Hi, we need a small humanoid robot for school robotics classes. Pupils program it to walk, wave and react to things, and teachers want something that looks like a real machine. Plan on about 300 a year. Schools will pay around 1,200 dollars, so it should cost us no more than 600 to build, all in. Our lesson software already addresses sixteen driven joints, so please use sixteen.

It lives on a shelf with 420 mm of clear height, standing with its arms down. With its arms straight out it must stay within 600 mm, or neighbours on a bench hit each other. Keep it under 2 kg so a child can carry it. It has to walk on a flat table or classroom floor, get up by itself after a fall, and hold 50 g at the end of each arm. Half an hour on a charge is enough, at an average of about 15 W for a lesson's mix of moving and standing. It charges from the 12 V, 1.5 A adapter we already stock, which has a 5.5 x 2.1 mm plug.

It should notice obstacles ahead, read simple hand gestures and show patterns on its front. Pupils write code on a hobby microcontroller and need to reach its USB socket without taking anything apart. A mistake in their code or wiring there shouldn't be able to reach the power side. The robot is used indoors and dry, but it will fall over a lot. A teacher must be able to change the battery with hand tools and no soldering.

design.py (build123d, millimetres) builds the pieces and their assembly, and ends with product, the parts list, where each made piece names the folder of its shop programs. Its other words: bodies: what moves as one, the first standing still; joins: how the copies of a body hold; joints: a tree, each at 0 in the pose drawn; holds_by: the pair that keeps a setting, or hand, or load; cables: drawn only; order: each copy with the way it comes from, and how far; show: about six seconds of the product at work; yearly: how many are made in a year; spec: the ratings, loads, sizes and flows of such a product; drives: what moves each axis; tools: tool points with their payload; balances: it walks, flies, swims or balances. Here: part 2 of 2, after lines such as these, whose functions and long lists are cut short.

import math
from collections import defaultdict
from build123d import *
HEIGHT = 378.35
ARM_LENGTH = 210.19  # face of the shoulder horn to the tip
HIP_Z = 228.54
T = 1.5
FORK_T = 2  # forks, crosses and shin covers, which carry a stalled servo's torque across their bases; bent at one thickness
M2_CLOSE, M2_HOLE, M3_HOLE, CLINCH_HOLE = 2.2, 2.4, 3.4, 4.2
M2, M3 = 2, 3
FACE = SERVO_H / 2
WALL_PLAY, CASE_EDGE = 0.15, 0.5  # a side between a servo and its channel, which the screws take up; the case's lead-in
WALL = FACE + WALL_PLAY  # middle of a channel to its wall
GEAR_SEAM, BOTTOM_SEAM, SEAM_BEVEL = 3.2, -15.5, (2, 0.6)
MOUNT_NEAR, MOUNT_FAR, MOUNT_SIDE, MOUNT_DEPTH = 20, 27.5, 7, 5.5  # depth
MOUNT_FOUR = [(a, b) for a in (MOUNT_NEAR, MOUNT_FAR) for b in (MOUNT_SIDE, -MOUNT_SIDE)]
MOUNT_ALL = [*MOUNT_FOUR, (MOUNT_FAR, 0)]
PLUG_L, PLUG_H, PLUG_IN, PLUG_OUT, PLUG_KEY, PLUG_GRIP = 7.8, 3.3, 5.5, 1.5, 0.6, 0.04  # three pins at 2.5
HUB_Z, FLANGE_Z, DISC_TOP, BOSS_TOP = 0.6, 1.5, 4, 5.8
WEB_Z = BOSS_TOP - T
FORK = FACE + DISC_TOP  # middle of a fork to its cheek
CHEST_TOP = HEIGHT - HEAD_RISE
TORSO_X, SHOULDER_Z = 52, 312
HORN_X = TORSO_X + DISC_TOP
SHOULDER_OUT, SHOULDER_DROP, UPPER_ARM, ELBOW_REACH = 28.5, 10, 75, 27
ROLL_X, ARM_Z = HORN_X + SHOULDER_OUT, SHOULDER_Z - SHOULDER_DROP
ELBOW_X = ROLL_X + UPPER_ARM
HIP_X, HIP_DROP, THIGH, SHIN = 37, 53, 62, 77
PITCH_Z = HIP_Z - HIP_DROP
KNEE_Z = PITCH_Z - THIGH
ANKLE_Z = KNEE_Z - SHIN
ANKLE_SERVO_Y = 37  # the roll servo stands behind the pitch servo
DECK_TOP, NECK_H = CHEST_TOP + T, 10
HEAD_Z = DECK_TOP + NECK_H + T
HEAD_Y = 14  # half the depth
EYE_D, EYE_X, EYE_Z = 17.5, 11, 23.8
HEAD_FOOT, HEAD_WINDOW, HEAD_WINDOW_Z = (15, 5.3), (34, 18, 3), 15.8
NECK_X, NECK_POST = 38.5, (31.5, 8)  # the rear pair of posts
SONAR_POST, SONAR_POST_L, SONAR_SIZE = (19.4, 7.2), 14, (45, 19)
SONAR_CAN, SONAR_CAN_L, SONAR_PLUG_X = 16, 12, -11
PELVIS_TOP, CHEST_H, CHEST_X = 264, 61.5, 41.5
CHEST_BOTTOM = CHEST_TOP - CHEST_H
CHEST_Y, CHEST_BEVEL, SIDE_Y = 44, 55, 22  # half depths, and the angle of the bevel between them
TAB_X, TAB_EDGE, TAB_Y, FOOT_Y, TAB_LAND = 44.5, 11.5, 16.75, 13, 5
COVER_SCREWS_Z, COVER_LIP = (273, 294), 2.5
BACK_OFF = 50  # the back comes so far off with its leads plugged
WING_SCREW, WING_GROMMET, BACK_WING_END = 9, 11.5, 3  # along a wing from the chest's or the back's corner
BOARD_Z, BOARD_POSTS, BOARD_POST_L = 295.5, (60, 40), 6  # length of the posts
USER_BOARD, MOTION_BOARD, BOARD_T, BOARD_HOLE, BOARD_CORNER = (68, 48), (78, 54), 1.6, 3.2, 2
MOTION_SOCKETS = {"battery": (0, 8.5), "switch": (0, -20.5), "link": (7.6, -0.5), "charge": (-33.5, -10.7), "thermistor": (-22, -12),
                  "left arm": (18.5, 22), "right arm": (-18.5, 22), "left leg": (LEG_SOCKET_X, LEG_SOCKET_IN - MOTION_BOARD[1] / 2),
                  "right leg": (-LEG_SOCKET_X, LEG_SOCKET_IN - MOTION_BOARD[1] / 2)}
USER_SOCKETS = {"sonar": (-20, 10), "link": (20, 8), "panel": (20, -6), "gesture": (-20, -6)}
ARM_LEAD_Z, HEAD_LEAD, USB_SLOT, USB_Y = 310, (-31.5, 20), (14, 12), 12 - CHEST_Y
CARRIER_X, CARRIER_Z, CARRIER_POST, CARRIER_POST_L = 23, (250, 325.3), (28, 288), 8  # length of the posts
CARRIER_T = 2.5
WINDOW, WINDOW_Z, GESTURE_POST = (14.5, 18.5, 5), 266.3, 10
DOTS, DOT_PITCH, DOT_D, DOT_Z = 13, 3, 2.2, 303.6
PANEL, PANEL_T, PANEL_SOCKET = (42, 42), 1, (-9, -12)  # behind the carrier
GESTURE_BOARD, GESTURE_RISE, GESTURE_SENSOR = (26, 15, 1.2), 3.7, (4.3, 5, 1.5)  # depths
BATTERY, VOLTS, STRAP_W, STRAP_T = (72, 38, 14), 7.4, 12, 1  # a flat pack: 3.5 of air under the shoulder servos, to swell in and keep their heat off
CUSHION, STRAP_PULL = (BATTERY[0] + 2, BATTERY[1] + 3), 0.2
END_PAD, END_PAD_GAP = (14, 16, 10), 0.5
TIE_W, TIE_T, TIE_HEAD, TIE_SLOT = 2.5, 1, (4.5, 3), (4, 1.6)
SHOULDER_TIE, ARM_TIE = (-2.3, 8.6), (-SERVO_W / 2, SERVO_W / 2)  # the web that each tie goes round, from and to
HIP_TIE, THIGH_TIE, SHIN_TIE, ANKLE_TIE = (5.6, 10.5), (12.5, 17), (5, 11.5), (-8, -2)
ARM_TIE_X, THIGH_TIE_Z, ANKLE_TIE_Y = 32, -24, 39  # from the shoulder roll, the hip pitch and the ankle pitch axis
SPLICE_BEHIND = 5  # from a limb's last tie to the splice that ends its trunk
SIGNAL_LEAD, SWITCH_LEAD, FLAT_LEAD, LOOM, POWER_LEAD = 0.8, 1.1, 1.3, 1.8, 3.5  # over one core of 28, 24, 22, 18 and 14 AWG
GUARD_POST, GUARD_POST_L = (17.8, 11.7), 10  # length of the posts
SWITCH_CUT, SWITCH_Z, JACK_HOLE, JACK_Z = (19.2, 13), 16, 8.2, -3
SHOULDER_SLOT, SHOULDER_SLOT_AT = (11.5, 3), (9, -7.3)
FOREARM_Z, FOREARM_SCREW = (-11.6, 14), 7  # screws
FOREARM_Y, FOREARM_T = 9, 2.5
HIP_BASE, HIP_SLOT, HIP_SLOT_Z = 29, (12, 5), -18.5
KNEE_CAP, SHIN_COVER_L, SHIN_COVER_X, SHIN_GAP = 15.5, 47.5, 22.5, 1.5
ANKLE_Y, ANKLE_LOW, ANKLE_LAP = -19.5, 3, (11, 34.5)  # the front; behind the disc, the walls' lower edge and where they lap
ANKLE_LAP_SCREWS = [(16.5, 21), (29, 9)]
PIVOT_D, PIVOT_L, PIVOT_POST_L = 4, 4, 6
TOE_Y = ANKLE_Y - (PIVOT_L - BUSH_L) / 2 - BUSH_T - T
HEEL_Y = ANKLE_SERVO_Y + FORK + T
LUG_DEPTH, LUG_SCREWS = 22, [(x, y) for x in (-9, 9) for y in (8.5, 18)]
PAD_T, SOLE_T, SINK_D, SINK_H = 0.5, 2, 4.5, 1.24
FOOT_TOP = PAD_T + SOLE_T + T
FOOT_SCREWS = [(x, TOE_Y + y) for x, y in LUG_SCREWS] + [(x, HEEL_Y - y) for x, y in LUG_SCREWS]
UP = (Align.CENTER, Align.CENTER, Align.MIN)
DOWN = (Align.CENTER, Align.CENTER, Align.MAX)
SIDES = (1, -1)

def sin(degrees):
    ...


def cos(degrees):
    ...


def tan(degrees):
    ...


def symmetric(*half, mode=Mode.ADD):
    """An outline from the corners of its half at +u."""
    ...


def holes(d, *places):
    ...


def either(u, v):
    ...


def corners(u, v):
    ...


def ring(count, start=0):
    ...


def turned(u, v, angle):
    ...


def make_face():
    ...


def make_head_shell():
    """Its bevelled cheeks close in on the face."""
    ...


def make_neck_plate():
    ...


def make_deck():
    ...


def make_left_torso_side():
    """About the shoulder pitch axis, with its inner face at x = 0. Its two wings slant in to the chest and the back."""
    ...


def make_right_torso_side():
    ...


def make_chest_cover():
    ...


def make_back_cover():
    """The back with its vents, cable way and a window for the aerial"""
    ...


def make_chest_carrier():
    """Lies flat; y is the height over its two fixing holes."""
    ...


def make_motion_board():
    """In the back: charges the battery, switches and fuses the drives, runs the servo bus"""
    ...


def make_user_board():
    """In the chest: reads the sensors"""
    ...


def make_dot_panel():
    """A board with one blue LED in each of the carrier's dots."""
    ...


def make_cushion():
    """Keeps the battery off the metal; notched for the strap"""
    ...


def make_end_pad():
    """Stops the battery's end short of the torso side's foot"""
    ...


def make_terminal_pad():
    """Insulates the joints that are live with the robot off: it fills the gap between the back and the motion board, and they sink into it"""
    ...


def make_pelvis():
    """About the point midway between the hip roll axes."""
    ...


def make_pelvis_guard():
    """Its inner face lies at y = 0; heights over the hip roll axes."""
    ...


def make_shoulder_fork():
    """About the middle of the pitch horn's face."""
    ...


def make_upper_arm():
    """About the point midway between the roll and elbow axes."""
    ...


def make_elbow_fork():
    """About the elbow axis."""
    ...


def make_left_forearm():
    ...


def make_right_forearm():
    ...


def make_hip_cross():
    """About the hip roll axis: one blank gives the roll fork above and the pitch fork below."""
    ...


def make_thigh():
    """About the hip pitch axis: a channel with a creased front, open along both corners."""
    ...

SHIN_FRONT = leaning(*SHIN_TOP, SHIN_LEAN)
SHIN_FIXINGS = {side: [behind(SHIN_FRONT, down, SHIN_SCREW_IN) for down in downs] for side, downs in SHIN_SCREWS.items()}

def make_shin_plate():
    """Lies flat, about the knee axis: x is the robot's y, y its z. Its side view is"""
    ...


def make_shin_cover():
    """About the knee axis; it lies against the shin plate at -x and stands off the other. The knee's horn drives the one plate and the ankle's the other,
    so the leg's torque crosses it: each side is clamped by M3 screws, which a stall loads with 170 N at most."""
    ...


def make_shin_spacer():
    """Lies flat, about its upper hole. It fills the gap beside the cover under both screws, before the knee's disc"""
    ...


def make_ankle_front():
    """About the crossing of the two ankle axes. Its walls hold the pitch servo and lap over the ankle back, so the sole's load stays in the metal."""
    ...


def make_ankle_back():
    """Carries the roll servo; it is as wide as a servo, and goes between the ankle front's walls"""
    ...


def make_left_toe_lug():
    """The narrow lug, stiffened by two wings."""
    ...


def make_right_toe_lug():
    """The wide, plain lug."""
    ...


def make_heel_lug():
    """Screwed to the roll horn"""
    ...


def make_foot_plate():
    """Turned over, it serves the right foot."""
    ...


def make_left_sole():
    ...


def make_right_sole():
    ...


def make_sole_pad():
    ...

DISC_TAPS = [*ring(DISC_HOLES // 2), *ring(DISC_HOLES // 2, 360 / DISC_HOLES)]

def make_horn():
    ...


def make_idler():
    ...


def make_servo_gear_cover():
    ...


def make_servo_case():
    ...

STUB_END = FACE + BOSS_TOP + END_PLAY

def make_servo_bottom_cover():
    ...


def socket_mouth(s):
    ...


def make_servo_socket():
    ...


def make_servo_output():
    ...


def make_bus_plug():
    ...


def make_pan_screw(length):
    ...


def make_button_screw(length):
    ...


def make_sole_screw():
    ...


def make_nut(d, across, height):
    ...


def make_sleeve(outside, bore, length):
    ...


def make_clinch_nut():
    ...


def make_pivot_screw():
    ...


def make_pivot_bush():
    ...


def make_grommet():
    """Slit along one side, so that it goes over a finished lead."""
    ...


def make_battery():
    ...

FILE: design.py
def make_battery_strap():
    """Closed round the battery and the top of the pelvis."""
    with BuildPart() as strap:
        with BuildSketch(Plane.YZ):
            for grow, mode in ((STRAP_T, Mode.ADD), (0, Mode.SUBTRACT)):
                y = BATTERY[1] / 2 + grow
                symmetric((y, -T - grow, 0.4 + grow), (y, PAD_T + BATTERY[2] - STRAP_PULL + grow, 1.5 + grow), mode=mode)
        extrude(amount=STRAP_W / 2, both=True)
    return strap.part


def make_cable_tie(start, end, t=FORK_T, trailing=False):
    """Round a web that lies from start to end along x, and the loom on its +y face. Its head stands on the loom, or trails behind the web."""
    stack, (wide, high) = t + LOOM, TIE_HEAD
    with BuildPart() as tie:
        with BuildSketch():
            with Locations(((start + end) / 2, stack / 2)):
                RectangleRounded(end - start + 2 * TIE_T, stack + 2 * TIE_T, TIE_T)
                Rectangle(end - start, stack, mode=Mode.SUBTRACT)
        extrude(amount=TIE_W / 2, both=True)
        with Locations(turned(end + TIE_T + high / 2, stack / 2, 90) if trailing else ((start + end) / 2, stack + TIE_T + high / 2)):
            Box(wide, high, wide)
    return tie.part


def make_sonar_board():
    """About the point between the eyes; the transducers look along +z."""
    with BuildPart() as module:
        with BuildSketch():
            with Locations((0, 0.5)):
                RectangleRounded(*SONAR_SIZE, 1)
            holes(BOARD_HOLE, *either(*SONAR_POST))
        extrude(amount=BOARD_T)
        with Locations((SONAR_PLUG_X, -3, 0)):
            Box(10, 4.5, 5, align=DOWN)
    return module.part


def make_transducer():
    with BuildPart() as can:
        Cylinder(SONAR_CAN / 2, SONAR_CAN_L, align=UP)
        with Locations((0, 0, SONAR_CAN_L)):
            Cylinder(SONAR_CAN / 2 - 1.2, 0.6, align=DOWN, mode=Mode.SUBTRACT)
    return can.part


def make_gesture_board():
    """About the middle of the carrier's window."""
    with BuildPart() as board:
        with BuildSketch():
            with Locations((0, GESTURE_RISE)):
                RectangleRounded(*GESTURE_BOARD[:2], 1)
            holes(M2_CLOSE, *either(GESTURE_POST, 0))
        extrude(amount=-GESTURE_BOARD[2])
        with Locations((0, GESTURE_RISE, -GESTURE_BOARD[2])):
            Box(8, 4, 3, align=DOWN)
    return board.part


def make_gesture_sensor():
    with BuildPart() as sensor:
        with Locations((0, -1.8, 0)):
            Box(*GESTURE_SENSOR, align=UP)
    return sensor.part


SWITCH_DEPTH, SWITCH_TABS, SWITCH_TAB_L, ROCKER_TILT = 12.5, (0, 7), 7.5, 10


def make_switch_housing():
    end = SWITCH_CUT[0] / 2 - 0.2
    with BuildPart() as housing:
        Box(21, 15, 2, align=UP)
        fillet(housing.edges().filter_by(Axis.Z), 1)
        Box(SWITCH_CUT[0] - 0.3, SWITCH_CUT[1] - 0.3, SWITCH_DEPTH, align=DOWN)
        with BuildSketch(Plane.XZ):  # snap wedges
            Polygon((end, -1.1), (end + 0.75, -2.9), (end, -8), align=None)
            mirror(about=Plane.YZ)
        extrude(amount=2.9, both=True)
        with Locations((0, 0, -4.6)):
            Box(SWITCH_CUT[0] - 2.3, SWITCH_CUT[1] - 1.7, 8, align=UP, mode=Mode.SUBTRACT)
        with Locations(Location((0, 0, 1), (90, 0, 0))):
            Cylinder(0.65, SWITCH_CUT[1] - 0.8, mode=Mode.SUBTRACT)
        with Locations(*[(x, 0, -SWITCH_DEPTH) for x in SWITCH_TABS]):
            Box(0.8, 4.8, SWITCH_TAB_L, align=DOWN)
    return housing.part


def make_switch_rocker():
    r = SWITCH_CUT[0] / 2 - 1.3
    rise = 1.3 + r * tan(ROCKER_TILT)
    with BuildPart() as rocker:
        with BuildSketch(Plane.XZ.offset(0)):
            with Locations(turned(0, 1, ROCKER_TILT)):
                Circle(r)
                Polygon((0, 1.3), (r, rise), (r, -2), (-r, -2), (-r, rise), align=None, mode=Mode.INTERSECT)
        extrude(amount=SWITCH_CUT[1] / 2 - 1, both=True)
        with Locations(Location((0, 0, 1), (90, 0, 0))):
            Cylinder(0.6, SWITCH_CUT[1] - 0.9)
    return rocker.part


def make_charge_socket():
    with BuildPart() as jack:
        with BuildSketch(Plane.XZ):
            Polygon((0, -13), (3.25, -13), (3.25, -8), (4, -8), (4, 0), (5, 0), (5, 2), (2.8, 2), (2.8, -7), (1, -7), (1, 1), (0, 1), align=None)
        revolve(axis=Axis.Z)
    return jack.part


# ---------------------------------------------------------------- where each copy goes, and in which order

PLACES, BODIES, JOINS, DRIVES, SOCKETS, PLUGS = defaultdict(list), defaultdict(list, torso=[]), [], {}, {}, {}
X, Y, Z = Vector(1, 0, 0), Vector(0, 1, 0), Vector(0, 0, 1)
HANDS = {"left": 1, "right": -1}
M3_SCREW, DISC_SCREW, COVER_SCREW, SENSOR_SCREW, SOLE_SCREW, PIVOT_SCREW = (
    f"{name} screw, thread lock" for name in ("M3", "Disc", "Cover", "Sensor", "Sole", "Pivot"))


def frame(origin, z, x=None):
    return Plane(origin, x_dir=x, z_dir=z).location


def way(place, local=Z):
    """Where a direction of the placed piece points."""
    return (place * Pos(local)).position - place.position


def copy(piece, body, place):
    PLACES[piece].append(place)
    BODIES[body].append(name := f"{piece}-{len(PLACES[piece])}")
    return name


def put(names, come_from=None, travel=0):
    step = {"put": [names] if isinstance(names, str) else names}
    return step | {"from": [round(v, 4) for v in come_from], "travel": travel} if come_from else step


def fit(piece, body, places, travel=8, join=None, local=Z):
    """One step that brings copies in along their own z; join is (the piece that takes them, how)."""
    names = [copy(piece, body, place) for place in places]
    JOINS.extend([name, *join] for name in names if join)
    return put(names, way(places[0], local), travel)


def group(name, steps, come_from, travel):
    """Steps on the bench, then the one that brings the group in."""
    return [{"group": name, "steps": steps}, put("@" + name, come_from, travel)]


def press_nuts(sheet, body, places):
    return fit("Clinch nut", body, places, 3, (sheet, "press"))


def press_posts(piece, sheet, body, places, length):
    return fit(piece, body, places, length + 2, (sheet, "press"), -Z)


def tie(piece, body, place, *around):
    name = copy(piece, body, place)
    JOINS.extend([name, other, "tie"] for other in around)
    return put(name) | {"in_place": "tied"}


def servo_face(servo, s):
    """The horn's (1) or the idler's (-1) face of a servo, with z pointing out of it."""
    return servo * Rot(90 - 90 * s, 0, 0) * Pos(0, 0, FACE)


def servo(joint, place, fixed, moving, come_from, travel=45, idler=True, plugged=None):
    """A servo gets its discs on the bench, and its plug where a wall will hide the socket; then it goes in."""
    unit = [copy(piece, fixed, place) for piece in ("Servo case", "Servo gear cover", "Servo bottom cover", "Servo socket")]
    DRIVES[joint] = [unit[1], output := copy("Servo output", moving, place)]
    SOCKETS[joint] = (unit[3], fixed, place)
    steps = [put([*unit, output]), fit("Horn", moving, [servo_face(place, 1)]), fit(M3_SCREW, moving, [servo_face(place, 1) * Pos(0, 0, BOSS_TOP)])]
    if idler:
        steps += [fit("Idler", moving, [servo_face(place, -1)]), fit(M3_SCREW, fixed, [servo_face(place, -1) * Pos(0, 0, STUB_END - FACE)])]
    if plugged:
        steps.append(plug(joint, plugged))
    return group(joint + " servo", steps, come_from, travel)


def plug(joint, toward):
    """The loom's plug, into that socket of the servo which looks this way."""
    socket, body, place = SOCKETS[joint]
    PLUGS[joint] = max((place * socket_mouth(s).location for s in SIDES), key=lambda mouth: way(mouth).dot(toward))
    return fit("Bus plug", body, [PLUGS[joint]], join=(socket, "press"))


def channel_screws(place, body, t=T):
    """Four screws through each wall of a channel, in the corners of the pattern and in close holes: 39 N at each bears a stall."""
    return [fit("Case screw", body, [servo_face(place, s) * Pos(a, b, WALL_PLAY + t) for a, b in MOUNT_FOUR]) for s in SIDES]


def face_screws(place, body):
    """All five screws, where a servo is held by its horn's face alone."""
    return fit("Case screw", body, [servo_face(place, 1) * Pos(a, b, T) for a, b in MOUNT_ALL])


def disc_screws(place, body, faces, t=T):
    """Four screws through a closed seat."""
    return [fit(DISC_SCREW, body, [servo_face(place, s) * Pos(a, b, DISC_TOP + t) for a, b in ring(4)]) for s in faces]


def fork_screws(place, body):
    """Three screws through each open cheek."""
    return [fit(DISC_SCREW, body, [servo_face(place, s) * Pos(a, b, DISC_TOP + FORK_T) for a, b in ring(3, 90)]) for s in SIDES]


def bolt(body, heads, grip):
    """M2 screws through a stack so thick, and their nuts."""
    return [fit(SENSOR_SCREW, body, heads), fit("M2 nut", body, [head * Pos(0, 0, -grip) * Rot(180, 0, 0) for head in heads], 4)]


def arm_frame(side):
    """The right arm is the left one, turned half round."""
    return Rot(0, 0, 90 - 90 * side)


def arm_servos(side):
    return [arm_frame(side) * place for place in (frame((TORSO_X - FACE, 0, SHOULDER_Z), X, -Z), frame((ROLL_X, 0, ARM_Z), -Y, X),
                                                  frame((ELBOW_X, 0, ARM_Z), Z, -X))]


def leg_servos(side):
    x = side * HIP_X
    return [frame((x, 0, HIP_Z), -Y, Z), frame((x, 0, PITCH_Z), -X, -Z), frame((x, 0, KNEE_Z), -X, Z), frame((x, 0, ANKLE_Z), X, Z),
            frame((x, ANKLE_SERVO_Y, ANKLE_Z), Y, Z)]


SWITCH = frame((0, WALL + T, HIP_Z + SWITCH_Z), Y, X)
JACK = frame((0, WALL + T, HIP_Z + JACK_Z), Y, X)
CARRIER_Y = T - CHEST_Y - CARRIER_POST_L
DOT_PANEL = frame((0, CARRIER_Y + PANEL_T, DOT_Z), -Y, X)
BOARD = frame((0, BOARD_POST_L - CHEST_Y, BOARD_Z), Y, -X)  # in the chest; turned half round in the back
SONAR = frame((0, HEAD_Y - SONAR_POST_L, HEAD_Z + EYE_Z), -Y, X)


def on_wing(side, back, along, z):
    """A place on the outside of a torso side's front (-1) or back (1) wing, so far from the corner."""
    return frame((side * (CHEST_X + along * cos(CHEST_BEVEL)), back * (CHEST_Y - along * sin(CHEST_BEVEL)), z),
                 (side * sin(CHEST_BEVEL), back * cos(CHEST_BEVEL), 0), Z)


def wing_screws(side, back):
    return [on_wing(side, back, WING_SCREW, z) for z in COVER_SCREWS_Z]


def arm_grommet(side):
    return on_wing(side, 1, WING_GROMMET, ARM_LEAD_Z)


def shoulder_tie(side):
    return frame((side * (HORN_X + SHOULDER_SLOT_AT[0]), FORK, SHOULDER_Z), -X, Z)


def arm_tie(side):
    return frame((side * (ROLL_X + ARM_TIE_X), WALL, ARM_Z), -X, Z)


def hip_tie(side):
    return frame((side * HIP_X, FORK, HIP_Z + HIP_SLOT_Z), Z, X)


def thigh_tie(side):
    return frame((side * HIP_X + WALL, 0, PITCH_Z + THIGH_TIE_Z), -Z, Y)


def shin_tie(side):
    return frame((side * HIP_X + FORK, 0, KNEE_Z - SHIN / 2), -Z, Y)


def ankle_tie(side):
    return frame((side * HIP_X + FACE - T, ANKLE_TIE_Y, ANKLE_Z), Y, Z)


def build_frame():
    pelvis = copy("Pelvis", "torso", Pos(0, 0, HIP_Z))
    steps = [put(pelvis), press_posts("Guard standoff", pelvis, "torso", [frame((x, -WALL, HIP_Z + z), -Y) for x, z in either(*GUARD_POST)], GUARD_POST_L)]
    for hand, side in HANDS.items():
        turn, pitch = arm_frame(side), arm_servos(side)[0]
        wall = copy(f"{hand.title()} torso side", "torso", Pos(side * TORSO_X, 0, SHOULDER_Z))
        steps += group(f"{hand} side", [
            put(wall),
            press_nuts(wall, "torso", [turn * frame((TAB_X, s * TAB_Y, CHEST_TOP - T), -Z) for s in SIDES]),
            press_nuts(wall, "torso", [turn * Pos(TAB_X, s * FOOT_Y, PELVIS_TOP + T) for s in SIDES]),
            press_nuts(wall, "torso", [place * Pos(0, 0, -T) * Rot(180, 0, 0) for place in wing_screws(side, 1)]),
            fit("End pad", "torso", [turn * Pos((BATTERY[0] + END_PAD[0]) / 2 + END_PAD_GAP, 0, PELVIS_TOP + T)], join=(wall, "glue")),
            *servo(f"{hand} shoulder pitch", pitch, "torso", f"{hand} shoulder", -X * side, 25, idler=False),
            face_screws(pitch, "torso")], Z, 20)
        steps.append(fit(M3_SCREW, "torso", [turn * frame((TAB_X, s * FOOT_Y, PELVIS_TOP - T), -Z) for s in SIDES]))
    switch = [copy("Switch housing", "torso", SWITCH), copy("Switch rocker", "rocker", SWITCH)]
    JOINS.append([switch[0], pelvis, "snap"])
    steps += [put(switch, Y, 25), fit("Charge socket", "torso", [JACK], 16), fit("Socket nut", "torso", [JACK * Pos(0, 0, -T) * Rot(180, 0, 0)], 14)]
    for hand, side in HANDS.items():
        roll = leg_servos(side)[0]
        steps += [*servo(f"{hand} hip roll", roll, "torso", f"{hand} hip", -Z, 55), *channel_screws(roll, "torso")]
    return steps + [fit("Cushion", "torso", [Pos(0, 0, PELVIS_TOP)], join=(pelvis, "glue"))]


def mount_board(board, cover, place):
    posts = corners(BOARD_POSTS[0] / 2, BOARD_POSTS[1] / 2)
    return [press_posts("Board standoff", cover, "torso", [place * Pos(u, v, -BOARD_POST_L) for u, v in posts], BOARD_POST_L),
            fit(board, "torso", [place]), fit(M3_SCREW, "torso", [place * Pos(u, v, BOARD_T) for u, v in posts])]


def build_carrier():
    plate = frame((0, CARRIER_Y, CARRIER_POST[1]), -Y, X)
    window = plate * Pos(0, WINDOW_Z - CARRIER_POST[1], 0)
    carrier = copy("Chest carrier", "torso", plate)
    return group("carrier", [
        put(carrier),
        fit("Dot panel", "torso", [DOT_PANEL], join=(carrier, "glue"), local=-Z),  # by transfer tape round its rim
        put([copy(piece, "torso", window) for piece in ("Gesture board", "Gesture sensor")], Y, 8),
        *bolt("torso", [window * Pos(s * GESTURE_POST, 0, CARRIER_T) for s in SIDES], CARRIER_T + GESTURE_BOARD[2])], -Y, 15) + [
        fit(M3_SCREW, "torso", [plate * Pos(x, 0, CARRIER_T) for x, _ in either(*CARRIER_POST)])]


def build_chest():
    """The chest gets its board and carrier on the bench, where all four of the board's sockets lie open and take their plugs.
    It then slides down behind the wings, trailing the link lead and the sonar lead, whose other ends are plugged from the back."""
    cover = copy("Chest cover", "torso", Pos(0, 0, CHEST_BOTTOM))
    return group("chest", [
        put(cover),
        *[press_nuts(cover, "torso", [place * Pos(0, 0, -2 * T) * Rot(180, 0, 0) for place in wing_screws(s, -1)]) for s in SIDES],
        press_posts("Carrier standoff", cover, "torso", [frame((x, T - CHEST_Y, z), -Y) for x, z in either(*CARRIER_POST)], CARRIER_POST_L),
        *mount_board("User board", cover, BOARD), *build_carrier()], Z, 80) + [fit(M3_SCREW, "torso", wing_screws(s, -1)) for s in SIDES]


def build_back():
    """Battery and back go on last. The back is plugged while it stands BACK_OFF away; the legs' two plugs go in from below once it is on.
    Four screws free it again; every lead leaves its board by a plug, and the battery then comes out."""
    board = arm_frame(-1) * BOARD
    battery, cover = copy("Battery", "torso", Pos(0, 0, PELVIS_TOP + PAD_T)), copy("Back cover", "torso", arm_frame(-1) * Pos(0, 0, CHEST_BOTTOM))
    return [put(battery, Y, 65), tie("Battery strap", "torso", Pos(0, 0, PELVIS_TOP), "Pelvis-1", battery),
            *group("back", [put(cover), fit("Terminal pad", "torso", [board * Pos(0, 0, T - BOARD_POST_L)], join=(cover, "glue")),
                            *mount_board("Motion board", cover, board)], Y, BACK_OFF),
            *[fit(M3_SCREW, "torso", [place * Pos(0, 0, T) for place in wing_screws(s, 1)]) for s in SIDES]]


def build_head():
    deck = copy("Deck", "torso", Pos(0, 0, CHEST_TOP))
    steps = group("deck", [
        put(deck),
        fit("Neck standoff", "torso", [Pos(x, y, DECK_TOP) for x, y in corners(*NECK_POST)]),
        fit(M3_SCREW, "torso", [frame((x, y, CHEST_TOP), -Z) for x, y in corners(*NECK_POST)])], Z, 15)
    steps.append(fit(M3_SCREW, "torso", [Pos(x, y, DECK_TOP) for x, y in corners(TAB_X, TAB_Y)]))
    steps.append(fit("Grommet", "torso", [Pos(*HEAD_LEAD, DECK_TOP)], join=(deck, "snap")))
    shell, face = (copy(piece, "torso", Pos(0, 0, HEAD_Z)) for piece in ("Head shell", "Face"))
    feet = lambda s, z, up: [frame((x, y, z), up) for x, y in either(HEAD_FOOT[0], s * HEAD_FOOT[1])]
    sonar = [copy("Sonar board", "torso", SONAR), *[copy("Transducer", "torso", SONAR * Pos(s * EYE_X, 0, BOARD_T)) for s in SIDES]]
    steps += group("head", [
        put(shell),
        press_nuts(shell, "torso", feet(1, HEAD_Z + T, Z)),
        press_posts("Sonar standoff", shell, "torso", [SONAR * Pos(u, v, -SONAR_POST_L) for u, v in either(*SONAR_POST)], SONAR_POST_L),
        put(sonar, -Y, 30),
        fit(M3_SCREW, "torso", [SONAR * Pos(u, v, BOARD_T) for u, v in either(*SONAR_POST)]),
        put(copy("Neck plate", "torso", Pos(0, 0, HEAD_Z - T)), -Z, 10),
        fit(M3_SCREW, "torso", feet(1, HEAD_Z - T, -Z)),
        *group("face", [put(face), press_nuts(face, "torso", feet(-1, HEAD_Z + T, Z))], -Y, 20),
        fit(M3_SCREW, "torso", feet(-1, HEAD_Z - T, -Z))], Z, 15)
    return steps + [fit(M3_SCREW, "torso", [Pos(x, y, HEAD_Z) for x, y in corners(*NECK_POST)])]


def build_leg(hand, side):
    hip, thigh, shin, ankle, foot = (f"{hand} {link}" for link in ("hip", "thigh", "shin", "ankle", "foot"))
    roll, pitch, knee, ankle_pitch, ankle_roll = leg_servos(side)
    x = side * HIP_X
    centre, at_knee = Pos(x, 0, ANKLE_Z), Pos(x, 0, KNEE_Z)
    steps = [put(channel := copy("Thigh", thigh, Pos(x, 0, PITCH_Z)))]
    steps += [*servo(f"{hand} hip pitch", pitch, thigh, hip, Y), *channel_screws(pitch, thigh), *servo(f"{hand} knee", knee, thigh, shin, Y),
              *channel_screws(knee, thigh)]
    forks = copy("Hip cross", hip, Pos(x, 0, HIP_Z))
    steps += [put(forks, Z, 20), *fork_screws(pitch, hip)]
    steps += [put(copy("Shin plate", shin, at_knee * frame((-FORK - T, 0, 0), X, Y)), -X, 10), *disc_screws(knee, shin, [1])]

    front, back = (copy(f"Ankle {end}", ankle, centre) for end in ("front", "back"))
    lap = lambda s, across, out: [centre * frame((s * across, y, z), X * s * out) for y, z in ANKLE_LAP_SCREWS]
    steps += group(ankle, [
        put(front),
        press_posts("Pivot standoff", front, ankle, [centre * frame((0, ANKLE_Y, 0), Y)], PIVOT_POST_L),
        *servo(f"{hand} ankle pitch", ankle_pitch, ankle, shin, -Z),
        *channel_screws(ankle_pitch, ankle),
        plug(f"{hand} ankle pitch", Y),  # the loom hangs from here until the leg is on
        *group(f"{hand} ankle back", [
            put(back),
            *[press_nuts(back, ankle, lap(s, FACE - T, -1)) for s in SIDES],
            *servo(f"{hand} ankle roll", ankle_roll, ankle, foot, -Z, idler=False, plugged=X),
            face_screws(ankle_roll, ankle)], Z, 45),
        *[fit(M3_SCREW, ankle, lap(s, WALL + T, 1)) for s in SIDES]], X, 10)
    steps += [*disc_screws(ankle_pitch, shin, [-1]), put(outer := copy("Shin plate", shin, at_knee * frame((FORK, 0, 0), X, Y)), X, 10)]
    steps += [*disc_screws(knee, shin, [-1]), *disc_screws(ankle_pitch, shin, [1])]
    cover, flanges = copy("Shin cover", shin, at_knee), {-1: FORK, 1: SHIN_COVER_X}
    fixings = lambda s, across, out: [at_knee * frame((s * across, *at), X * s * out) for at in SHIN_FIXINGS[s]]
    steps += group(f"{hand} shin cover", [put(cover), *[press_nuts(cover, shin, fixings(s, flanges[s] - FORK_T, -1)) for s in SIDES]], -Y, 25)
    steps += [fit(COVER_SCREW, shin, fixings(-1, FORK + T, 1), 10),
              put(copy("Shin spacer", shin, at_knee * frame((SHIN_COVER_X, *SHIN_FIXINGS[1][0]), X, -SHIN_FRONT.y_dir)), -Y, 15),
              fit(COVER_SCREW, shin, fixings(1, FORK + T, 1), 10)]

    toe = copy(f"{hand.title()} toe lug", foot, centre * Pos(0, TOE_Y, 0))
    steps += [put(copy("Heel lug", foot, centre * Pos(0, HEEL_Y, 0) * Rot(0, 0, 180)), Y, 25), *disc_screws(ankle_roll, foot, [1])]
    steps += [put(copy("Foot plate", foot, Pos(x, 0, FOOT_TOP - T / 2) * Rot(0, 90 - 90 * side, 0) * Pos(0, 0, -T / 2)), -Z, 10)]
    plate = copy(f"{hand.title()} sole", foot, Pos(x, 0, PAD_T))
    screws = [frame((x + u, v, PAD_T), -Z) for u, v in FOOT_SCREWS]
    nuts, heel = [Pos(x + u, v, FOOT_TOP + T) for u, v in FOOT_SCREWS], len(LUG_SCREWS)
    steps += [put(plate, -Z, 10), fit(SOLE_SCREW, foot, screws[heel:], 10), fit("M2 nut", foot, nuts[heel:], 4)]
    steps += group(f"{hand} toe", [put(toe), fit("Pivot bush", foot, [centre * frame((0, TOE_Y + T, 0), Y)], join=(toe, "press"))], -Y, 25)
    steps += [fit(SOLE_SCREW, foot, screws[:heel], 10), fit("M2 nut", foot, nuts[:heel], 4), fit(PIVOT_SCREW, ankle, [centre * frame((0, ANKLE_Y, 0), -Y)], 14)]
    pad = copy("Sole pad", foot, Pos(x, 0, PAD_T / 2) * Rot(0, 90 - 90 * side, 0) * Pos(0, 0, -PAD_T / 2))
    JOINS.append([pad, plate, "glue"])
    steps += [put(pad, -Z, 10), tie("Ankle tie", ankle, ankle_tie(side), back), tie("Shin tie", shin, shin_tie(side), outer), plug(f"{hand} knee", Y),
              tie("Thigh tie", thigh, thigh_tie(side), channel), plug(f"{hand} hip pitch", Y)]
    return [*group(f"{hand} leg", steps, -Z, 25), *fork_screws(roll, hip), tie("Hip tie", hip, hip_tie(side), forks), plug(f"{hand} hip roll", X * side)]


def build_arm(hand, side):
    shoulder, upper, lower = (f"{hand} {link}" for link in ("shoulder", "upper arm", "forearm"))
    turn, (pitch, roll, elbow) = arm_frame(side), arm_servos(side)
    root = turn * Pos(ELBOW_X + ELBOW_REACH, 0, ARM_Z)
    offset = copy("Shoulder fork", shoulder, turn * Pos(HORN_X, 0, SHOULDER_Z))
    steps = [put(offset, X * side, 10), *disc_screws(pitch, shoulder, [1], FORK_T)]
    bench = [put(holder := copy("Upper arm", upper, turn * Pos(ROLL_X + UPPER_ARM / 2, 0, ARM_Z)))]
    bench += [*servo(f"{hand} shoulder roll", roll, upper, shoulder, -X * side, 25), *channel_screws(roll, upper, FORK_T)]
    bench += [*servo(f"{hand} elbow", elbow, upper, lower, X * side, 25), *channel_screws(elbow, upper, FORK_T)]
    fork = copy("Elbow fork", lower, turn * Pos(ELBOW_X, 0, ARM_Z))
    bench += group(lower, [
        put(fork),
        press_nuts(fork, lower, [root * frame((-FORK_T, 0, s * FOREARM_SCREW), -X) for s in SIDES]),
        put(copy(f"{hand.title()} forearm", lower, root), X * side, 10),
        fit(M3_SCREW, lower, [root * frame((FOREARM_T, 0, s * FOREARM_SCREW), X) for s in SIDES])], X * side, 20)
    bench += fork_screws(elbow, lower)
    loom = [plug(f"{hand} elbow", Y), tie("Arm tie", upper, arm_tie(side), holder), plug(f"{hand} shoulder roll", -Z),
            tie("Shoulder tie", shoulder, shoulder_tie(side), offset),
            fit("Grommet", "torso", [arm_grommet(side)], join=(f"{hand.title()} torso side-1", "snap")), plug(f"{hand} shoulder pitch", Y)]
    return [*steps, *group(f"{hand} arm", bench, X * side, 20), *fork_screws(roll, shoulder), *loom]


GUARD_Y = -WALL - GUARD_POST_L
ORDER = build_frame() + [step for hand, side in HANDS.items() for step in build_leg(hand, side)]
ORDER += [put(copy("Pelvis guard", "torso", Pos(0, GUARD_Y, HIP_Z)), -Y, 25),
          fit(M3_SCREW, "torso", [frame((x, GUARD_Y - T, HIP_Z + z), -Y) for x, z in either(*GUARD_POST)])]
ORDER += build_chest() + build_head() + [step for hand, side in HANDS.items() for step in build_arm(hand, side)] + build_back()


# ---------------------------------------------------------------- leads

LEAD_BEND = 3.3  # radius of a bend, in diameters
# How far each of the motion board's sockets stands off the board with its plug in; a leg's plug lies flat, and ends so far from its pins
MATED = {"battery": 24, "switch": 8, "link": 10, "charge": 16.5, "thermistor": 5.5, "left arm": 17.6, "right arm": 17.6}
SIGNAL_SOCKET_H, XT60_PITCH, LEG_PLUG_H, LEG_PLUG_L = 6, 7.2, 2.6, 22
DUCT_Y, CHEST_DUCT_Y = 22.5, -24  # where the leads run behind and before the battery
LOOP_Z, LOOP_Y = PELVIS_TOP - 5.4, -15  # top and front of the service loops in the pelvis
LOOP_X = 46  # the service loops behind the shoulder servos reach so far out
OVER_DISC = STUB_END + 3.2  # a loom crosses a joint over the end of its axis, so its length holds
BOWED = OVER_DISC + 14  # at the hip roll and the shoulder roll it bows out so far, and stays slack through the whole range
SHOULDER_LOOP = 40  # its loop at the shoulder pitch stands so far behind the tie


def lead(d, finish, *course):
    """A lead from its first point to its last, rounded at each corner between; a body's name stands before the points that it carries."""
    stops = []
    for item in course:
        if isinstance(item, str):
            body = item
        else:
            stops.append((body, Vector(item)))
    legs = [(b - a).normalized() for (_, a), (_, b) in zip(stops, stops[1:])]
    through, radius = [(*stops[0], legs[0])], LEAD_BEND * d
    for (body, corner), before, after in zip(stops[1:], legs, legs[1:]):
        half = before.get_angle(after) / 2
        crown = corner + (after - before).normalized() * radius * (1 / cos(half) - 1)
        for point, heading in ((corner - before * radius * tan(half), before), (crown, (before + after).normalized()), (corner + after * radius * tan(half), after)):
            if (point - through[-1][1]).dot(heading) > d and (point - stops[-1][1]).length > d:
                through.append((body, point, heading))
    through.append((*stops[-1], legs[-1]))
    return {"d": d, "finish": finish, "through": [[body, [round(v, 2) for v in at], [round(v, 3) for v in heading]] for body, at, heading in through]}


def ribbon(*course):
    return lead(FLAT_LEAD, "black rubber", *course)


def signal(*course):
    return lead(SIGNAL_LEAD, "black rubber", *course)


def leaving(place, run):
    """A plug's mouth and the first corner of its lead."""
    return [place.position, (place * Pos(0, 0, run)).position]


def loom(*course):
    return lead(LOOM, "black rubber", *course)


def into_servo(joint, run=5.2):
    return leaving(PLUGS[joint] * Pos(0, 0, PLUG_OUT), run)[::-1]


def on_motion_board(name):
    return arm_frame(-1) * BOARD * Pos(*MOTION_SOCKETS[name], BOARD_T)


def motion_socket(name, run, pin=0):
    return leaving(on_motion_board(name) * Pos(pin, 0, MATED[name]), run)


def user_socket(name):
    return leaving(BOARD * Pos(*USER_SOCKETS[name], BOARD_T + SIGNAL_SOCKET_H), 6.4)[::-1]


def under_tie(place, web, t=FORK_T):
    return (place * Pos(sum(web) / 2, t + LOOM / 2, 0)).position

def arm_leads(hand, side):
    """The trunk from the board to a splice behind the upper arm's tie, and a tap for each of the three servos."""
    shoulder, upper, out = f"{hand} shoulder", f"{hand} upper arm", X * side
    start, pitch, roll = motion_socket(f"{hand} arm", 6.2), into_servo(f"{hand} shoulder pitch"), into_servo(f"{hand} shoulder roll")
    held, on_arm = under_tie(shoulder_tie(side), SHOULDER_TIE), under_tie(arm_tie(side), ARM_TIE)
    inner, splice, outer = ((arm_grommet(side) * Pos(0, 0, z)).position for z in (-15, -5, 8))
    loop = [(side * x, start[1].Y, z) for x, z in ((LOOP_X + 2, start[1].Z), (LOOP_X + 2, ARM_LEAD_Z - 8), (abs(inner.X), ARM_LEAD_Z - 8))]
    end = on_arm + out * SPLICE_BEHIND
    return [loom("torso", *start, *loop, inner, outer, held - out * 5 + Vector(0, SHOULDER_LOOP - 2, -18), held - out * 6 + Y * SHOULDER_LOOP, shoulder,
                 held - out * 7, held + out * 6, (side * ROLL_X, BOWED, ARM_Z), upper, on_arm - out * 14 + Y * 5, on_arm - out * 6, end),
            ribbon("torso", splice, (pitch[0].X + side * 7, pitch[0].Y + 9, pitch[0].Z - 3), *pitch),
            ribbon(upper, on_arm - out * 3, on_arm - out * 17, on_arm - out * 17 - Z * 16.7, *roll),
            ribbon(upper, end, on_arm + out * 10, *into_servo(f"{hand} elbow", 7.5))]


def leg_leads(hand, side):
    """The trunk from the board to a splice behind the ankle's tie, and a tap for each of the five servos. The trunk alone crosses the joints, from tie to tie."""
    hip, thigh, shin, ankle = (f"{hand} {link}" for link in ("hip", "thigh", "shin", "ankle"))
    x, start = side * HIP_X, (on_motion_board(f"{hand} leg") * Pos(0, -LEG_PLUG_L, LEG_PLUG_H)).position
    on_hip, on_thigh, on_shin = under_tie(hip_tie(side), HIP_TIE), under_tie(thigh_tie(side), THIGH_TIE, T), under_tie(shin_tie(side), SHIN_TIE, T)
    roll, pitch, knee, ankle_pitch, ankle_roll = (into_servo(f"{hand} {joint}", 4.4) for joint in ("hip roll", "hip pitch", "knee", "ankle pitch", "ankle roll"))
    on_ankle, clear = under_tie(ankle_tie(side), ANKLE_TIE, T), x + OVER_DISC
    end, turn, low = on_ankle + Y * SPLICE_BEHIND, on_ankle + Y * 13, ANKLE_Z - 8
    return [loom("torso", start, start - Z * 8, (x, BOWED, HIP_Z), hip, on_hip + Z * 7, on_hip - Z * 9, (clear, on_hip.Y, on_hip.Z - 14),
                 (clear, 0, PITCH_Z + 3), thigh, (clear, 8, PITCH_Z - 9), on_thigh + Z * 7, on_thigh - Z * 4, (clear, 9, KNEE_Z + 22), (clear, 0, KNEE_Z),
                 shin, (clear, 4, KNEE_Z - 18), on_shin + Z * 8, on_shin - Z * 8, (clear, 4, ANKLE_Z + 18), (clear, -3, on_ankle.Z),
                 ankle, (clear, 16, on_ankle.Z), on_ankle - Y * 8, end),
            ribbon("torso", start - Z * 1, start - Z * 7, (roll[0].X, DUCT_Y + 4, start.Z - 9), (roll[0].X, roll[0].Y, start.Z - 12), *roll),
            ribbon(thigh, on_thigh + Z * 2, on_thigh + Z * 8, pitch[0] - Z * 7, *pitch),
            ribbon(thigh, on_thigh - Z * 2, on_thigh - Z * 12, knee[0] + Z * 10, *knee),
            ribbon(ankle, end, turn, (x + 12, turn.Y, low), (x + 12, ankle_pitch[0].Y, low), (ankle_pitch[0].X, ankle_pitch[0].Y, low), *ankle_pitch),
            ribbon(ankle, end, turn, (ankle_roll[0].X, turn.Y, ankle_roll[0].Z), *ankle_roll)]


def torso_leads():
    """Every lead to the motion board has a service loop, and is still slack with the back at BACK_OFF."""
    end, middle, deck = BATTERY[0] / 2, PELVIS_TOP + PAD_T + BATTERY[2] / 2 + 1, Vector(*HEAD_LEAD, DECK_TOP)
    sonar, jack = leaving(SONAR * Pos(SONAR_PLUG_X, -3, -5) * Rot(180, 0, 0), 15), (JACK * Pos(0, 0, -13)).position
    panel = (DOT_PANEL * Pos(PANEL_SOCKET[0], -PANEL[1] / 2, -1.5)).position
    gesture = Vector(0, CARRIER_Y + GESTURE_BOARD[2] + 3, WINDOW_Z + GESTURE_RISE)
    link, charge, probe, leads = motion_socket("link", 5.5), motion_socket("charge", 6.5), motion_socket("thermistor", 6), []
    for s, finish in ((-1, "red rubber"), (1, "black rubber")):
        mouth, corner = motion_socket("battery", 24, s * XT60_PITCH / 2)
        bend, y = LEAD_BEND * POWER_LEAD, 14.2 - s * 1.9
        low, high = mouth.Z - 2 * bend, middle + 2 * bend
        leads.append(lead(POWER_LEAD, finish, "torso", (end, y, middle), (end + bend + 1, y, middle), (end + bend + 1, y, high), (end - 4, y, high),
                          (end - 17, y, low + 1), (mouth.X, y, low), (mouth.X, corner.Y, low), corner, mouth))
    for s, tab in zip((-1, 1), SWITCH_TABS):
        start, lug = motion_socket("switch", 5.9, s), (SWITCH * Pos(tab, 0, -SWITCH_DEPTH - SWITCH_TAB_L)).position
        x, low = 10 * s, lug.Z - 15
        leads.append(lead(SWITCH_LEAD, "red rubber", "torso", *start, (x, DUCT_Y, PELVIS_TOP + 4), (x, DUCT_Y, PELVIS_TOP - 1), (x, 15, LOOP_Z),
                          (x, LOOP_Y, LOOP_Z), (x, LOOP_Y, low), (lug.X, -5, low), (lug.X, -5, lug.Z), lug))
    x, y, fold_z = -17, DUCT_Y + 2.5, link[0].Z - 9
    return [*leads,
            loom("torso", jack, (0, LOOP_Y, jack.Z), (x, LOOP_Y, jack.Z), (x, LOOP_Y, LOOP_Z), (x, 9, LOOP_Z), (x, y, PELVIS_TOP), (x, y, charge[1].Z - 2),
                 (x - 2, charge[1].Y, charge[1].Z), *charge[::-1]),
            signal("torso", (-end, 14, middle), (-LOOP_X, 14, middle), (-LOOP_X, 14, middle + 30), (-LOOP_X, probe[1].Y, middle + 30),
                   (-LOOP_X, probe[1].Y, middle + 4), (probe[1].X, probe[1].Y, middle + 4), *probe[::-1]),
            ribbon("torso", *link, (LOOP_X, link[1].Y, link[1].Z + 5), (LOOP_X, link[1].Y, fold_z), (9, link[1].Y, fold_z), (9, CHEST_DUCT_Y + 6, fold_z + 9),
                   *user_socket("link")),
            signal("torso", *sonar, deck + Z * 14, deck - Z * 31, (-9.5, 14, deck.Z - 31), (-9.5, -17, deck.Z - 22), *user_socket("sonar")),
            signal("torso", panel, panel - Z * 3, (-5.5, panel.Y, panel.Z - 14), (-5.5, CHEST_DUCT_Y, panel.Z - 14), *user_socket("panel")),
            signal("torso", gesture, (0, CHEST_DUCT_Y, gesture.Z), *user_socket("gesture"))]


def copies(piece, shape):
    return [place * shape for place in PLACES[piece]]


if __name__ == "__main__":
    assembly = Compound(children=[
        *copies("Pelvis", make_pelvis()),  # Pelvis
        *copies("Pelvis guard", make_pelvis_guard()),  # Pelvis guard
        *copies("Left torso side", make_left_torso_side()),  # Left torso side
        *copies("Right torso side", make_right_torso_side()),  # Right torso side
        *copies("Chest cover", make_chest_cover()),  # Chest cover
        *copies("Back cover", make_back_cover()),  # Back cover
        *copies("Deck", make_deck()),  # Deck
        *copies("Neck plate", make_neck_plate()),  # Neck plate
        *copies("Face", make_face()),  # Face
        *copies("Head shell", make_head_shell()),  # Head shell
        *copies("Chest carrier", make_chest_carrier()),  # Chest carrier
        *copies("Motion board", make_motion_board()),  # Motion board
        *copies("User board", make_user_board()),  # User board
        *copies("Shoulder fork", make_shoulder_fork()),  # Shoulder fork
        *copies("Upper arm", make_upper_arm()),  # Upper arm
        *copies("Elbow fork", make_elbow_fork()),  # Elbow fork
        *copies("Left forearm", make_left_forearm()),  # Left forearm
        *copies("Right forearm", make_right_forearm()),  # Right forearm
        *copies("Hip cross", make_hip_cross()),  # Hip cross
        *copies("Thigh", make_thigh()),  # Thigh
        *copies("Shin plate", make_shin_plate()),  # Shin plate
        *copies("Shin cover", make_shin_cover()),  # Shin cover
        *copies("Shin spacer", make_shin_spacer()),  # Shin spacer
        *copies("Ankle front", make_ankle_front()),  # Ankle front
        *copies("Ankle back", make_ankle_back()),  # Ankle back
        *copies("Left toe lug", make_left_toe_lug()),  # Left toe lug
        *copies("Right toe lug", make_right_toe_lug()),  # Right toe lug
        *copies("Heel lug", make_heel_lug()),  # Heel lug
        *copies("Foot plate", make_foot_plate()),  # Foot plate
        *copies("Left sole", make_left_sole()),  # Left sole
        *copies("Right sole", make_right_sole()),  # Right sole
        *copies("Sole pad", make_sole_pad()),  # Sole pad
        *copies("Cushion", make_cushion()),  # Cushion
        *copies("End pad", make_end_pad()),  # End pad
        *copies("Terminal pad", make_terminal_pad()),  # Terminal pad
        *copies("Horn", make_horn()),  # Horn
        *copies("Idler", make_idler()),  # Idler
        *copies("Servo case", make_servo_case()),  # Servo case
        *copies("Servo gear cover", make_servo_gear_cover()),  # Servo gear cover
        *copies("Servo bottom cover", make_servo_bottom_cover()),  # Servo bottom cover
        *copies("Servo socket", make_servo_socket()),  # Servo socket
        *copies("Servo output", make_servo_output()),  # Servo output
        *copies("Bus plug", make_bus_plug()),  # Bus plug
        *copies("Battery", make_battery()),  # Battery
        *copies("Battery strap", make_battery_strap()),  # Battery strap
        *copies("Shoulder tie", make_cable_tie(*SHOULDER_TIE)),  # Shoulder tie
        *copies("Arm tie", make_cable_tie(*ARM_TIE)),  # Arm tie
        *copies("Hip tie", make_cable_tie(*HIP_TIE)),  # Hip tie
        *copies("Thigh tie", make_cable_tie(*THIGH_TIE, T, trailing=True)),  # Thigh tie
        *copies("Shin tie", make_cable_tie(*SHIN_TIE, T, trailing=True)),  # Shin tie
        *copies("Ankle tie", make_cable_tie(*ANKLE_TIE, T)),  # Ankle tie
        *copies("Switch housing", make_switch_housing()),  # Switch housing
        *copies("Switch rocker", make_switch_rocker()),  # Switch rocker
        *copies("Charge socket", make_charge_socket()),  # Charge socket
        *copies("Sonar board", make_sonar_board()),  # Sonar board
        *copies("Transducer", make_transducer()),  # Transducer
        *copies("Dot panel", make_dot_panel()),  # Dot panel
        *copies("Gesture board", make_gesture_board()),  # Gesture board
        *copies("Gesture sensor", make_gesture_sensor()),  # Gesture sensor
        *copies(SOLE_SCREW, make_sole_screw()),  # Sole screw, thread lock
        *copies("Clinch nut", make_clinch_nut()),  # Clinch nut
        *copies(PIVOT_SCREW, make_pivot_screw()),  # Pivot screw, thread lock
        *copies("Pivot bush", make_pivot_bush()),  # Pivot bush
        *copies("Grommet", make_grommet()),  # Grommet
        *copies(DISC_SCREW, make_pan_screw(4)),  # Disc screw, thread lock
        *copies("Case screw", make_pan_screw(6)),  # Case screw
        *copies(SENSOR_SCREW, make_pan_screw(6)),  # Sensor screw, thread lock
        *copies(COVER_SCREW, make_button_screw(8)),  # Cover screw, thread lock
        *copies(M3_SCREW, make_button_screw(6)),  # M3 screw, thread lock
        *copies("M2 nut", make_nut(M2, 4, 1.6)),  # M2 nut
        *copies("Socket nut", make_nut(8, 13, 4)),  # Socket nut
        *copies("Neck standoff", make_nut(M3, 5.5, NECK_H)),  # Neck standoff
        *copies("Board standoff", make_sleeve(CLINCH_HOLE, M3, BOARD_POST_L)),  # Board standoff
        *copies("Pivot standoff", make_sleeve(CLINCH_HOLE, M3, PIVOT_POST_L)),  # Pivot standoff
        *copies("Carrier standoff", make_sleeve(CLINCH_HOLE, M3, CARRIER_POST_L)),  # Carrier standoff
        *copies("Guard standoff", make_sleeve(CLINCH_HOLE, M3, GUARD_POST_L)),  # Guard standoff
        *copies("Sonar standoff", make_sleeve(CLINCH_HOLE, M3, SONAR_POST_L)),  # Sonar standoff
    ])


# ---------------------------------------------------------------- the product

GREY, DARK, BLACK = (f"{colour} anodised aluminium" for colour in ("#6b7171", "#454b4b", "#18191a"))
GREY_SHEET = ["Face", "Neck plate", "Deck", "Chest cover", "Back cover", "Pelvis", "Pelvis guard", "Shoulder fork", "Upper arm", "Elbow fork",
              "Left forearm", "Right forearm",
              "Hip cross", "Thigh", "Shin plate", "Shin cover", "Ankle front", "Ankle back", "Left toe lug", "Right toe lug", "Heel lug", "Foot plate"]
BLACK_SHEET = ["Head shell", "Left torso side", "Right torso side", "Shin spacer"]
SERVO = "double-shaft serial bus servo 7.4 V, 240 degrees, 25 kg cm, 67 rpm, 2.5 A at stall, steel gears 266:1, potentiometer"
SONAR_MODULE, GESTURE_MODULE = "ultrasonic ranging module 5 V, 40 kHz, 15 mA", "gesture sensor module 5 V, I2C, 5 mA"
ROCKER_SWITCH = "rectangular rocker switch 21 x 15, cut-out 19.2 x 13, 1-pole, 10 A"
STALL, STALL_AMPS, SPEED = 2.45, 2.5, 400  # N m, A, degrees a second
LASTING = 1.0
SWAY, LEGS_IN = 10, 3  # degrees that a hip rolls inward while the other leg makes way, and that both do together
ANKLE_SHARE, SOLES_IN = 0.25, 15  # the share of an ankle's inward roll that counts as a hip's; degrees that both soles together may tilt inward
ARM_DOWN = 87  # degrees that an arm comes down beside an upright leg
HANGING, FORWARD, BACK = (0, -70, 30), (50, -70, 70), (-35, -70, 20)  # an arm's three angles
BENT, LOADED, LIGHT, RAISED = (0, 25, 50, 25, 0), (-SWAY, 25, 50, 25, SWAY), (SWAY, 25, 50, 25, -SWAY), (SWAY, 50, 90, 40, -SWAY)  # a leg's five


def made(name, material, finish, **more):
    return {name: {"folder": name.lower().replace(" ", "_"), "material": material, "finish": finish, **more}}


def bought(name, material, finish, grams, **more):
    return {"bought": name, "material": material, "finish": finish, "grams": grams, **more}


def tapped(d, places, z0, z1):
    return [{"male": False, "d": d, "pitch": {M2: 0.4, M3: 0.5}[d], "from": [x, y, z0], "to": [x, y, z1]} for x, y in places]


def hinges(hand, side):
    """The ranges are the controller's limits, which stop 2 mm short of contact"""
    x, other = side * HIP_X, "right" if side > 0 else "left"
    rows = [("shoulder pitch", "torso", "shoulder", (side * TORSO_X, 0, SHOULDER_Z), (-1, 0, 0), (-120, 120)),
            ("shoulder roll", "shoulder", "upper arm", (side * ROLL_X, 0, ARM_Z), (0, -side, 0), (-ARM_DOWN, 80)),
            ("elbow", "upper arm", "forearm", (side * ELBOW_X, 0, ARM_Z), (0, 0, -side), (-90, 90)),
            ("hip roll", "torso", "hip", (x, 0, HIP_Z), (0, -side, 0), (-SWAY, 60)),
            ("hip pitch", "hip", "thigh", (x, 0, PITCH_Z), (-1, 0, 0), (-45, 90)),
            ("knee", "thigh", "shin", (x, 0, KNEE_Z), (1, 0, 0), (0, 120)),
            ("ankle pitch", "shin", "ankle", (x, 0, ANKLE_Z), (-1, 0, 0), (-53, 60)),  # toe down, until the ankle's back nears the bent knee's servo
            ("ankle roll", "ankle", "foot", (x, ANKLE_SERVO_Y, ANKLE_Z), (0, -side, 0), (-30, 30))]
    return [{"name": f"{hand} {name}", "type": "hinge", "on": on if on == "torso" else f"{hand} {on}", "moves": f"{hand} {moves}", "at": at,
             "axis": axis, "range": span} | ({"after": {f"{other} {name}": SWAY - LEGS_IN}} if name == "hip roll" else {})
            for name, on, moves, at, axis, span in rows]


def interlocks_allow(left, right):
    """The controller also limits joints against each other: the soles must not meet, nor a leg swing out into its arm,
    nor the ankle reach the thigh or the hip"""
    hips, ankles = left[3] + right[3], min(left[7], 0) + min(right[7], 0)
    return hips + ANKLE_SHARE * ankles >= -LEGS_IN and hips + ankles >= -SOLES_IN and all(
        out <= arm + ARM_DOWN and knee - ankle <= 115 and knee <= 110 + hip / 2 for _, arm, _, out, hip, knee, ankle, _ in (left, right))


def pose(seconds, left, right):
    assert interlocks_allow(left, right)
    return {"move": {joint["name"]: angle for (hand, side), angles in zip(HANDS.items(), (left, right))
                     for joint, angle in zip(hinges(hand, side), angles)}, "seconds": seconds}


product = {
    "name": "Sixteen-servo walking humanoid robot",
    "yearly": 300,
    "pieces": {
        **{name: entry for pieces, finish in ((GREY_SHEET, GREY), (BLACK_SHEET, BLACK)) for piece in pieces
           for name, entry in made(piece, "aluminium 5052-H32", finish).items()},
        **made("Chest carrier", "phenolic laminate", "#66645c plastic"),
        **made("Left sole", "phenolic laminate", "#5c6161 plastic"),
        **made("Right sole", "phenolic laminate", "#5c6161 plastic"),
        **made("Sole pad", "rubber", "black rubber"),
        **made("Cushion", "rubber", "black rubber"),
        **made("End pad", "foam", "black foam"),
        **made("Terminal pad", "foam", "black foam"),
        **made("Dot panel", "FR4", "blue"),
        **made("Motion board", "FR4", "green"),
        **made("User board", "FR4", "green"),
        "Servo case": bought(SERVO, "aluminium", "#069006 paint", 26),
        "Servo gear cover": bought(SERVO, "pa6, glass-filled", "#909696 plastic", 18, threads=tapped(M2, MOUNT_ALL, FACE, FACE - MOUNT_DEPTH)),
        "Servo bottom cover": bought(SERVO, "pa6, glass-filled", "#909696 plastic", 4,
                                     threads=tapped(M2, MOUNT_ALL, -FACE, BOTTOM_SEAM) + tapped(M3, [(0, 0)], -STUB_END, 7 - STUB_END)),
        "Servo socket": bought(SERVO, "pa66", "white plastic", 1),
        "Servo output": bought(SERVO, "stainless steel", "stainless steel", 2, threads=tapped(M3, [(0, 0)], FACE + WEB_Z, FACE + WEB_Z - 6)),
        "Horn": bought("aluminium horn disc, 25T spline, 20 across, 8 x M2 on 16", "aluminium 6061-T6", DARK, 2.2, threads=tapped(M2, DISC_TAPS, DISC_TOP, FLANGE_Z)),
        "Idler": bought("hard-anodised idler disc, bore 5, 20 across, 8 x M2 on 16", "aluminium 6061-T6", DARK, 2.2, threads=tapped(M2, DISC_TAPS, DISC_TOP, FLANGE_Z)),
        "Bus plug": bought("keyed crimp plug, 3 pins at 2.5, 3 A, on its own tap of the limb's loom", "pa66", "white plastic", 0.3),
        "Battery": bought("lithium polymer battery pack 2S, 7.4 V, 1.5 Ah, 30C (45 A), with protection and balancing board, thermistor, XT60 plug on 14 AWG",
                          "lithium polymer", "#2b4c8c plastic", 94),
        "Battery strap": bought("hook-and-loop battery strap 12 x 150", "fabric", "black fabric", 1),
        **{name: bought("nylon cable tie 2.5 x 100", "pa66", "black plastic", 0.1)
           for name in ("Shoulder tie", "Arm tie", "Hip tie", "Thigh tie", "Shin tie", "Ankle tie")},
        "Switch housing": bought(ROCKER_SWITCH, "pa66", "black plastic", 3),
        "Switch rocker": bought(ROCKER_SWITCH, "pa66", "black plastic", 1),
        "Charge socket": {"bought": "JACK 5.5x2.1"},
        "Socket nut": {"bought": "ISO4035 M8x1"},
        "Sonar board": bought(SONAR_MODULE, "FR4", "#1f4fa0 plastic", 4),
        "Transducer": bought(SONAR_MODULE, "aluminium", "plain aluminium", 2),
        "Gesture board": bought(GESTURE_MODULE, "FR4", "#6b7171 plastic", 1.3),
        "Gesture sensor": bought(GESTURE_MODULE, "pc", "#0848e0 plastic", 0.1),
        DISC_SCREW: {"bought": "ISO7045 M2x4", "finish": "blackened steel"},
        "Case screw": {"bought": "ISO7045 M2x6", "finish": "blackened steel"},
        SENSOR_SCREW: {"bought": "ISO7045 M2x6", "finish": "blackened steel"},
        COVER_SCREW: {"bought": "ISO7380 M3x8", "finish": "blackened steel"},
        M3_SCREW: {"bought": "ISO7380 M3x6", "finish": "blackened steel"},
        SOLE_SCREW: {"bought": "ISO10642 M2x8", "finish": "blackened steel"},
        "M2 nut": {"bought": "ISO4032 M2"},
        "Clinch nut": {"bought": "CLINCH M3"},
        "Board standoff": {"bought": "STANDOFF M3x6"},
        "Pivot standoff": {"bought": f"STANDOFF M3x{PIVOT_POST_L}"},
        "Carrier standoff": {"bought": f"STANDOFF M3x{CARRIER_POST_L}"},
        "Guard standoff": {"bought": f"STANDOFF M3x{GUARD_POST_L}"},
        "Sonar standoff": {"bought": f"STANDOFF M3x{SONAR_POST_L}"},
        "Neck standoff": bought("aluminium hexagon pillar M3 x 10, tapped through, 5.5 across flats", "aluminium", GREY, 0.5,
                                threads=tapped(M3, [(0, 0)], 0, NECK_H / 2) + tapped(M3, [(0, 0)], NECK_H, NECK_H / 2)),
        PIVOT_SCREW: bought("shoulder screw 4 x 4, M3, 12.9", "alloy steel 12.9", "blackened steel", 1.5,
                              threads=[{"male": True, "d": M3, "pitch": 0.5, "from": [0, 0, -1.5], "to": [0, 0, -7]}]),
        "Pivot bush": bought("flanged plain bush 4 x 5.5 x 3, flange 9.5, plastic", "filled pa6 with solid lubricant", "dark grey plastic", 0.1),
        "Grommet": bought("split rubber grommet for an 8 mm hole, 8 x 6, 1.5 mm panel", "rubber", "black rubber", 0.5, flexible=True),
    },
    "bodies": dict(BODIES),
    "joins": JOINS,
    "joints": [*hinges("left", 1), *hinges("right", -1),
               # The switch's own over-centre spring holds its rocker
               {"name": "power switch", "type": "hinge", "on": "torso", "moves": "rocker", "at": (SWITCH * Pos(0, 0, 1)).position,
                "axis": way(SWITCH, Y), "range": [0, 2 * ROCKER_TILT], "holds_by": ["Switch housing-1", "Switch rocker-1"]}],
    "drives": [{"joint": joint, "by": by, "rated": LASTING, "peak": STALL, "speed": SPEED, "brake": False} for joint, by in DRIVES.items()],
    "tools": [{"on": f"{hand.title()} forearm-1", "at": [side * (HORN_X + ARM_LENGTH), FOREARM_T / 2 - FOREARM_Y, ARM_Z], "payload_kg": 0.05}
              for hand, side in HANDS.items()],
    # Rails: the battery gives 7.4 V, 45 A by an XT60 plug (J1) and a plug-in 30 A fuse to the motion board's two power transistors. The rocker switch (J2)
    #   works their gates, and cuts every drive. All sixteen servos take 16.3 A at their lasting torque and 40 A stalled, which the fuse bears for seconds.
    #   3.3 V, 0.15 A on the motion board for controller, radio, tilt sensor and buzzer; 5 V, 0.12 A on the user board for sensors and panel.
    # Charging: a 12 V, 1.5 A adapter at the socket feeds the motion board's charger (J8), which gives 1 A up to 8.4 V and reads the pack's thermistor (J9).
    # Each servo holds its own driver and potentiometer, 2.5 A at stall. Supply, ground and data reach it by its own 22 AWG tap and 3 A plug, spliced to
    #   its limb's 18 AWG trunk (16 A), so no servo passes on another's current. There are no brakes or fans.
    #   Arms J3 and J4 (shoulder pitch, shoulder roll, elbow): 3.1 A lasting, 7.5 A stalled; 8.5 A socket, 4 A resettable fuse.
    #   Legs J5 and J6 (hip roll, hip pitch, knee, ankle pitch, ankle roll): 5.1 A lasting, 12.5 A stalled; 15 A socket, 7 A resettable fuse.
    # J7 takes the link to the user board's J1. Its J2 reads the ultrasonic module, J3 drives the dot panel, J4 reads the gesture sensor, each by four cores.
    # Each wire suits its contacts: 14 AWG in the XT60; 18 AWG in the MR30 (J5, J6), Micro-Fit (J3, J4) and VH (J8); 22 AWG in the servos' plugs and the
    #   link's XH; 24 AWG in the switch's PH; 28 AWG in the thermistor's ZH, the panel's SH and the user board's three PH.
    "cables": [*torso_leads(), *[cable for hand, side in HANDS.items() for cable in arm_leads(hand, side) + leg_leads(hand, side)]],
    "balances": True,
    "order": ORDER,
    "show": [pose(0.8, HANGING + BENT, HANGING + BENT),
             pose(0.6, HANGING + LIGHT, HANGING + LOADED), pose(0.6, BACK + RAISED, FORWARD + LOADED), pose(0.6, HANGING + LIGHT, HANGING + LOADED),
             pose(0.9, HANGING + LOADED, HANGING + LIGHT), pose(0.6, FORWARD + LOADED, BACK + RAISED), pose(0.6, HANGING + LOADED, HANGING + LIGHT),
             pose(0.8, (90, 0, 90) + BENT, (0, -30, 20) + BENT), pose(0.5, (90, 0, 20) + BENT, (0, 60, 20) + BENT),
             pose(0.8, [0] * 8, [0] * 8)],
    "spec": {"size": [2 * (HORN_X + ARM_LENGTH), None, HEIGHT], "grams": 1600, "volts": VOLTS, "watts": 15, "run_hours": 0.5},
}
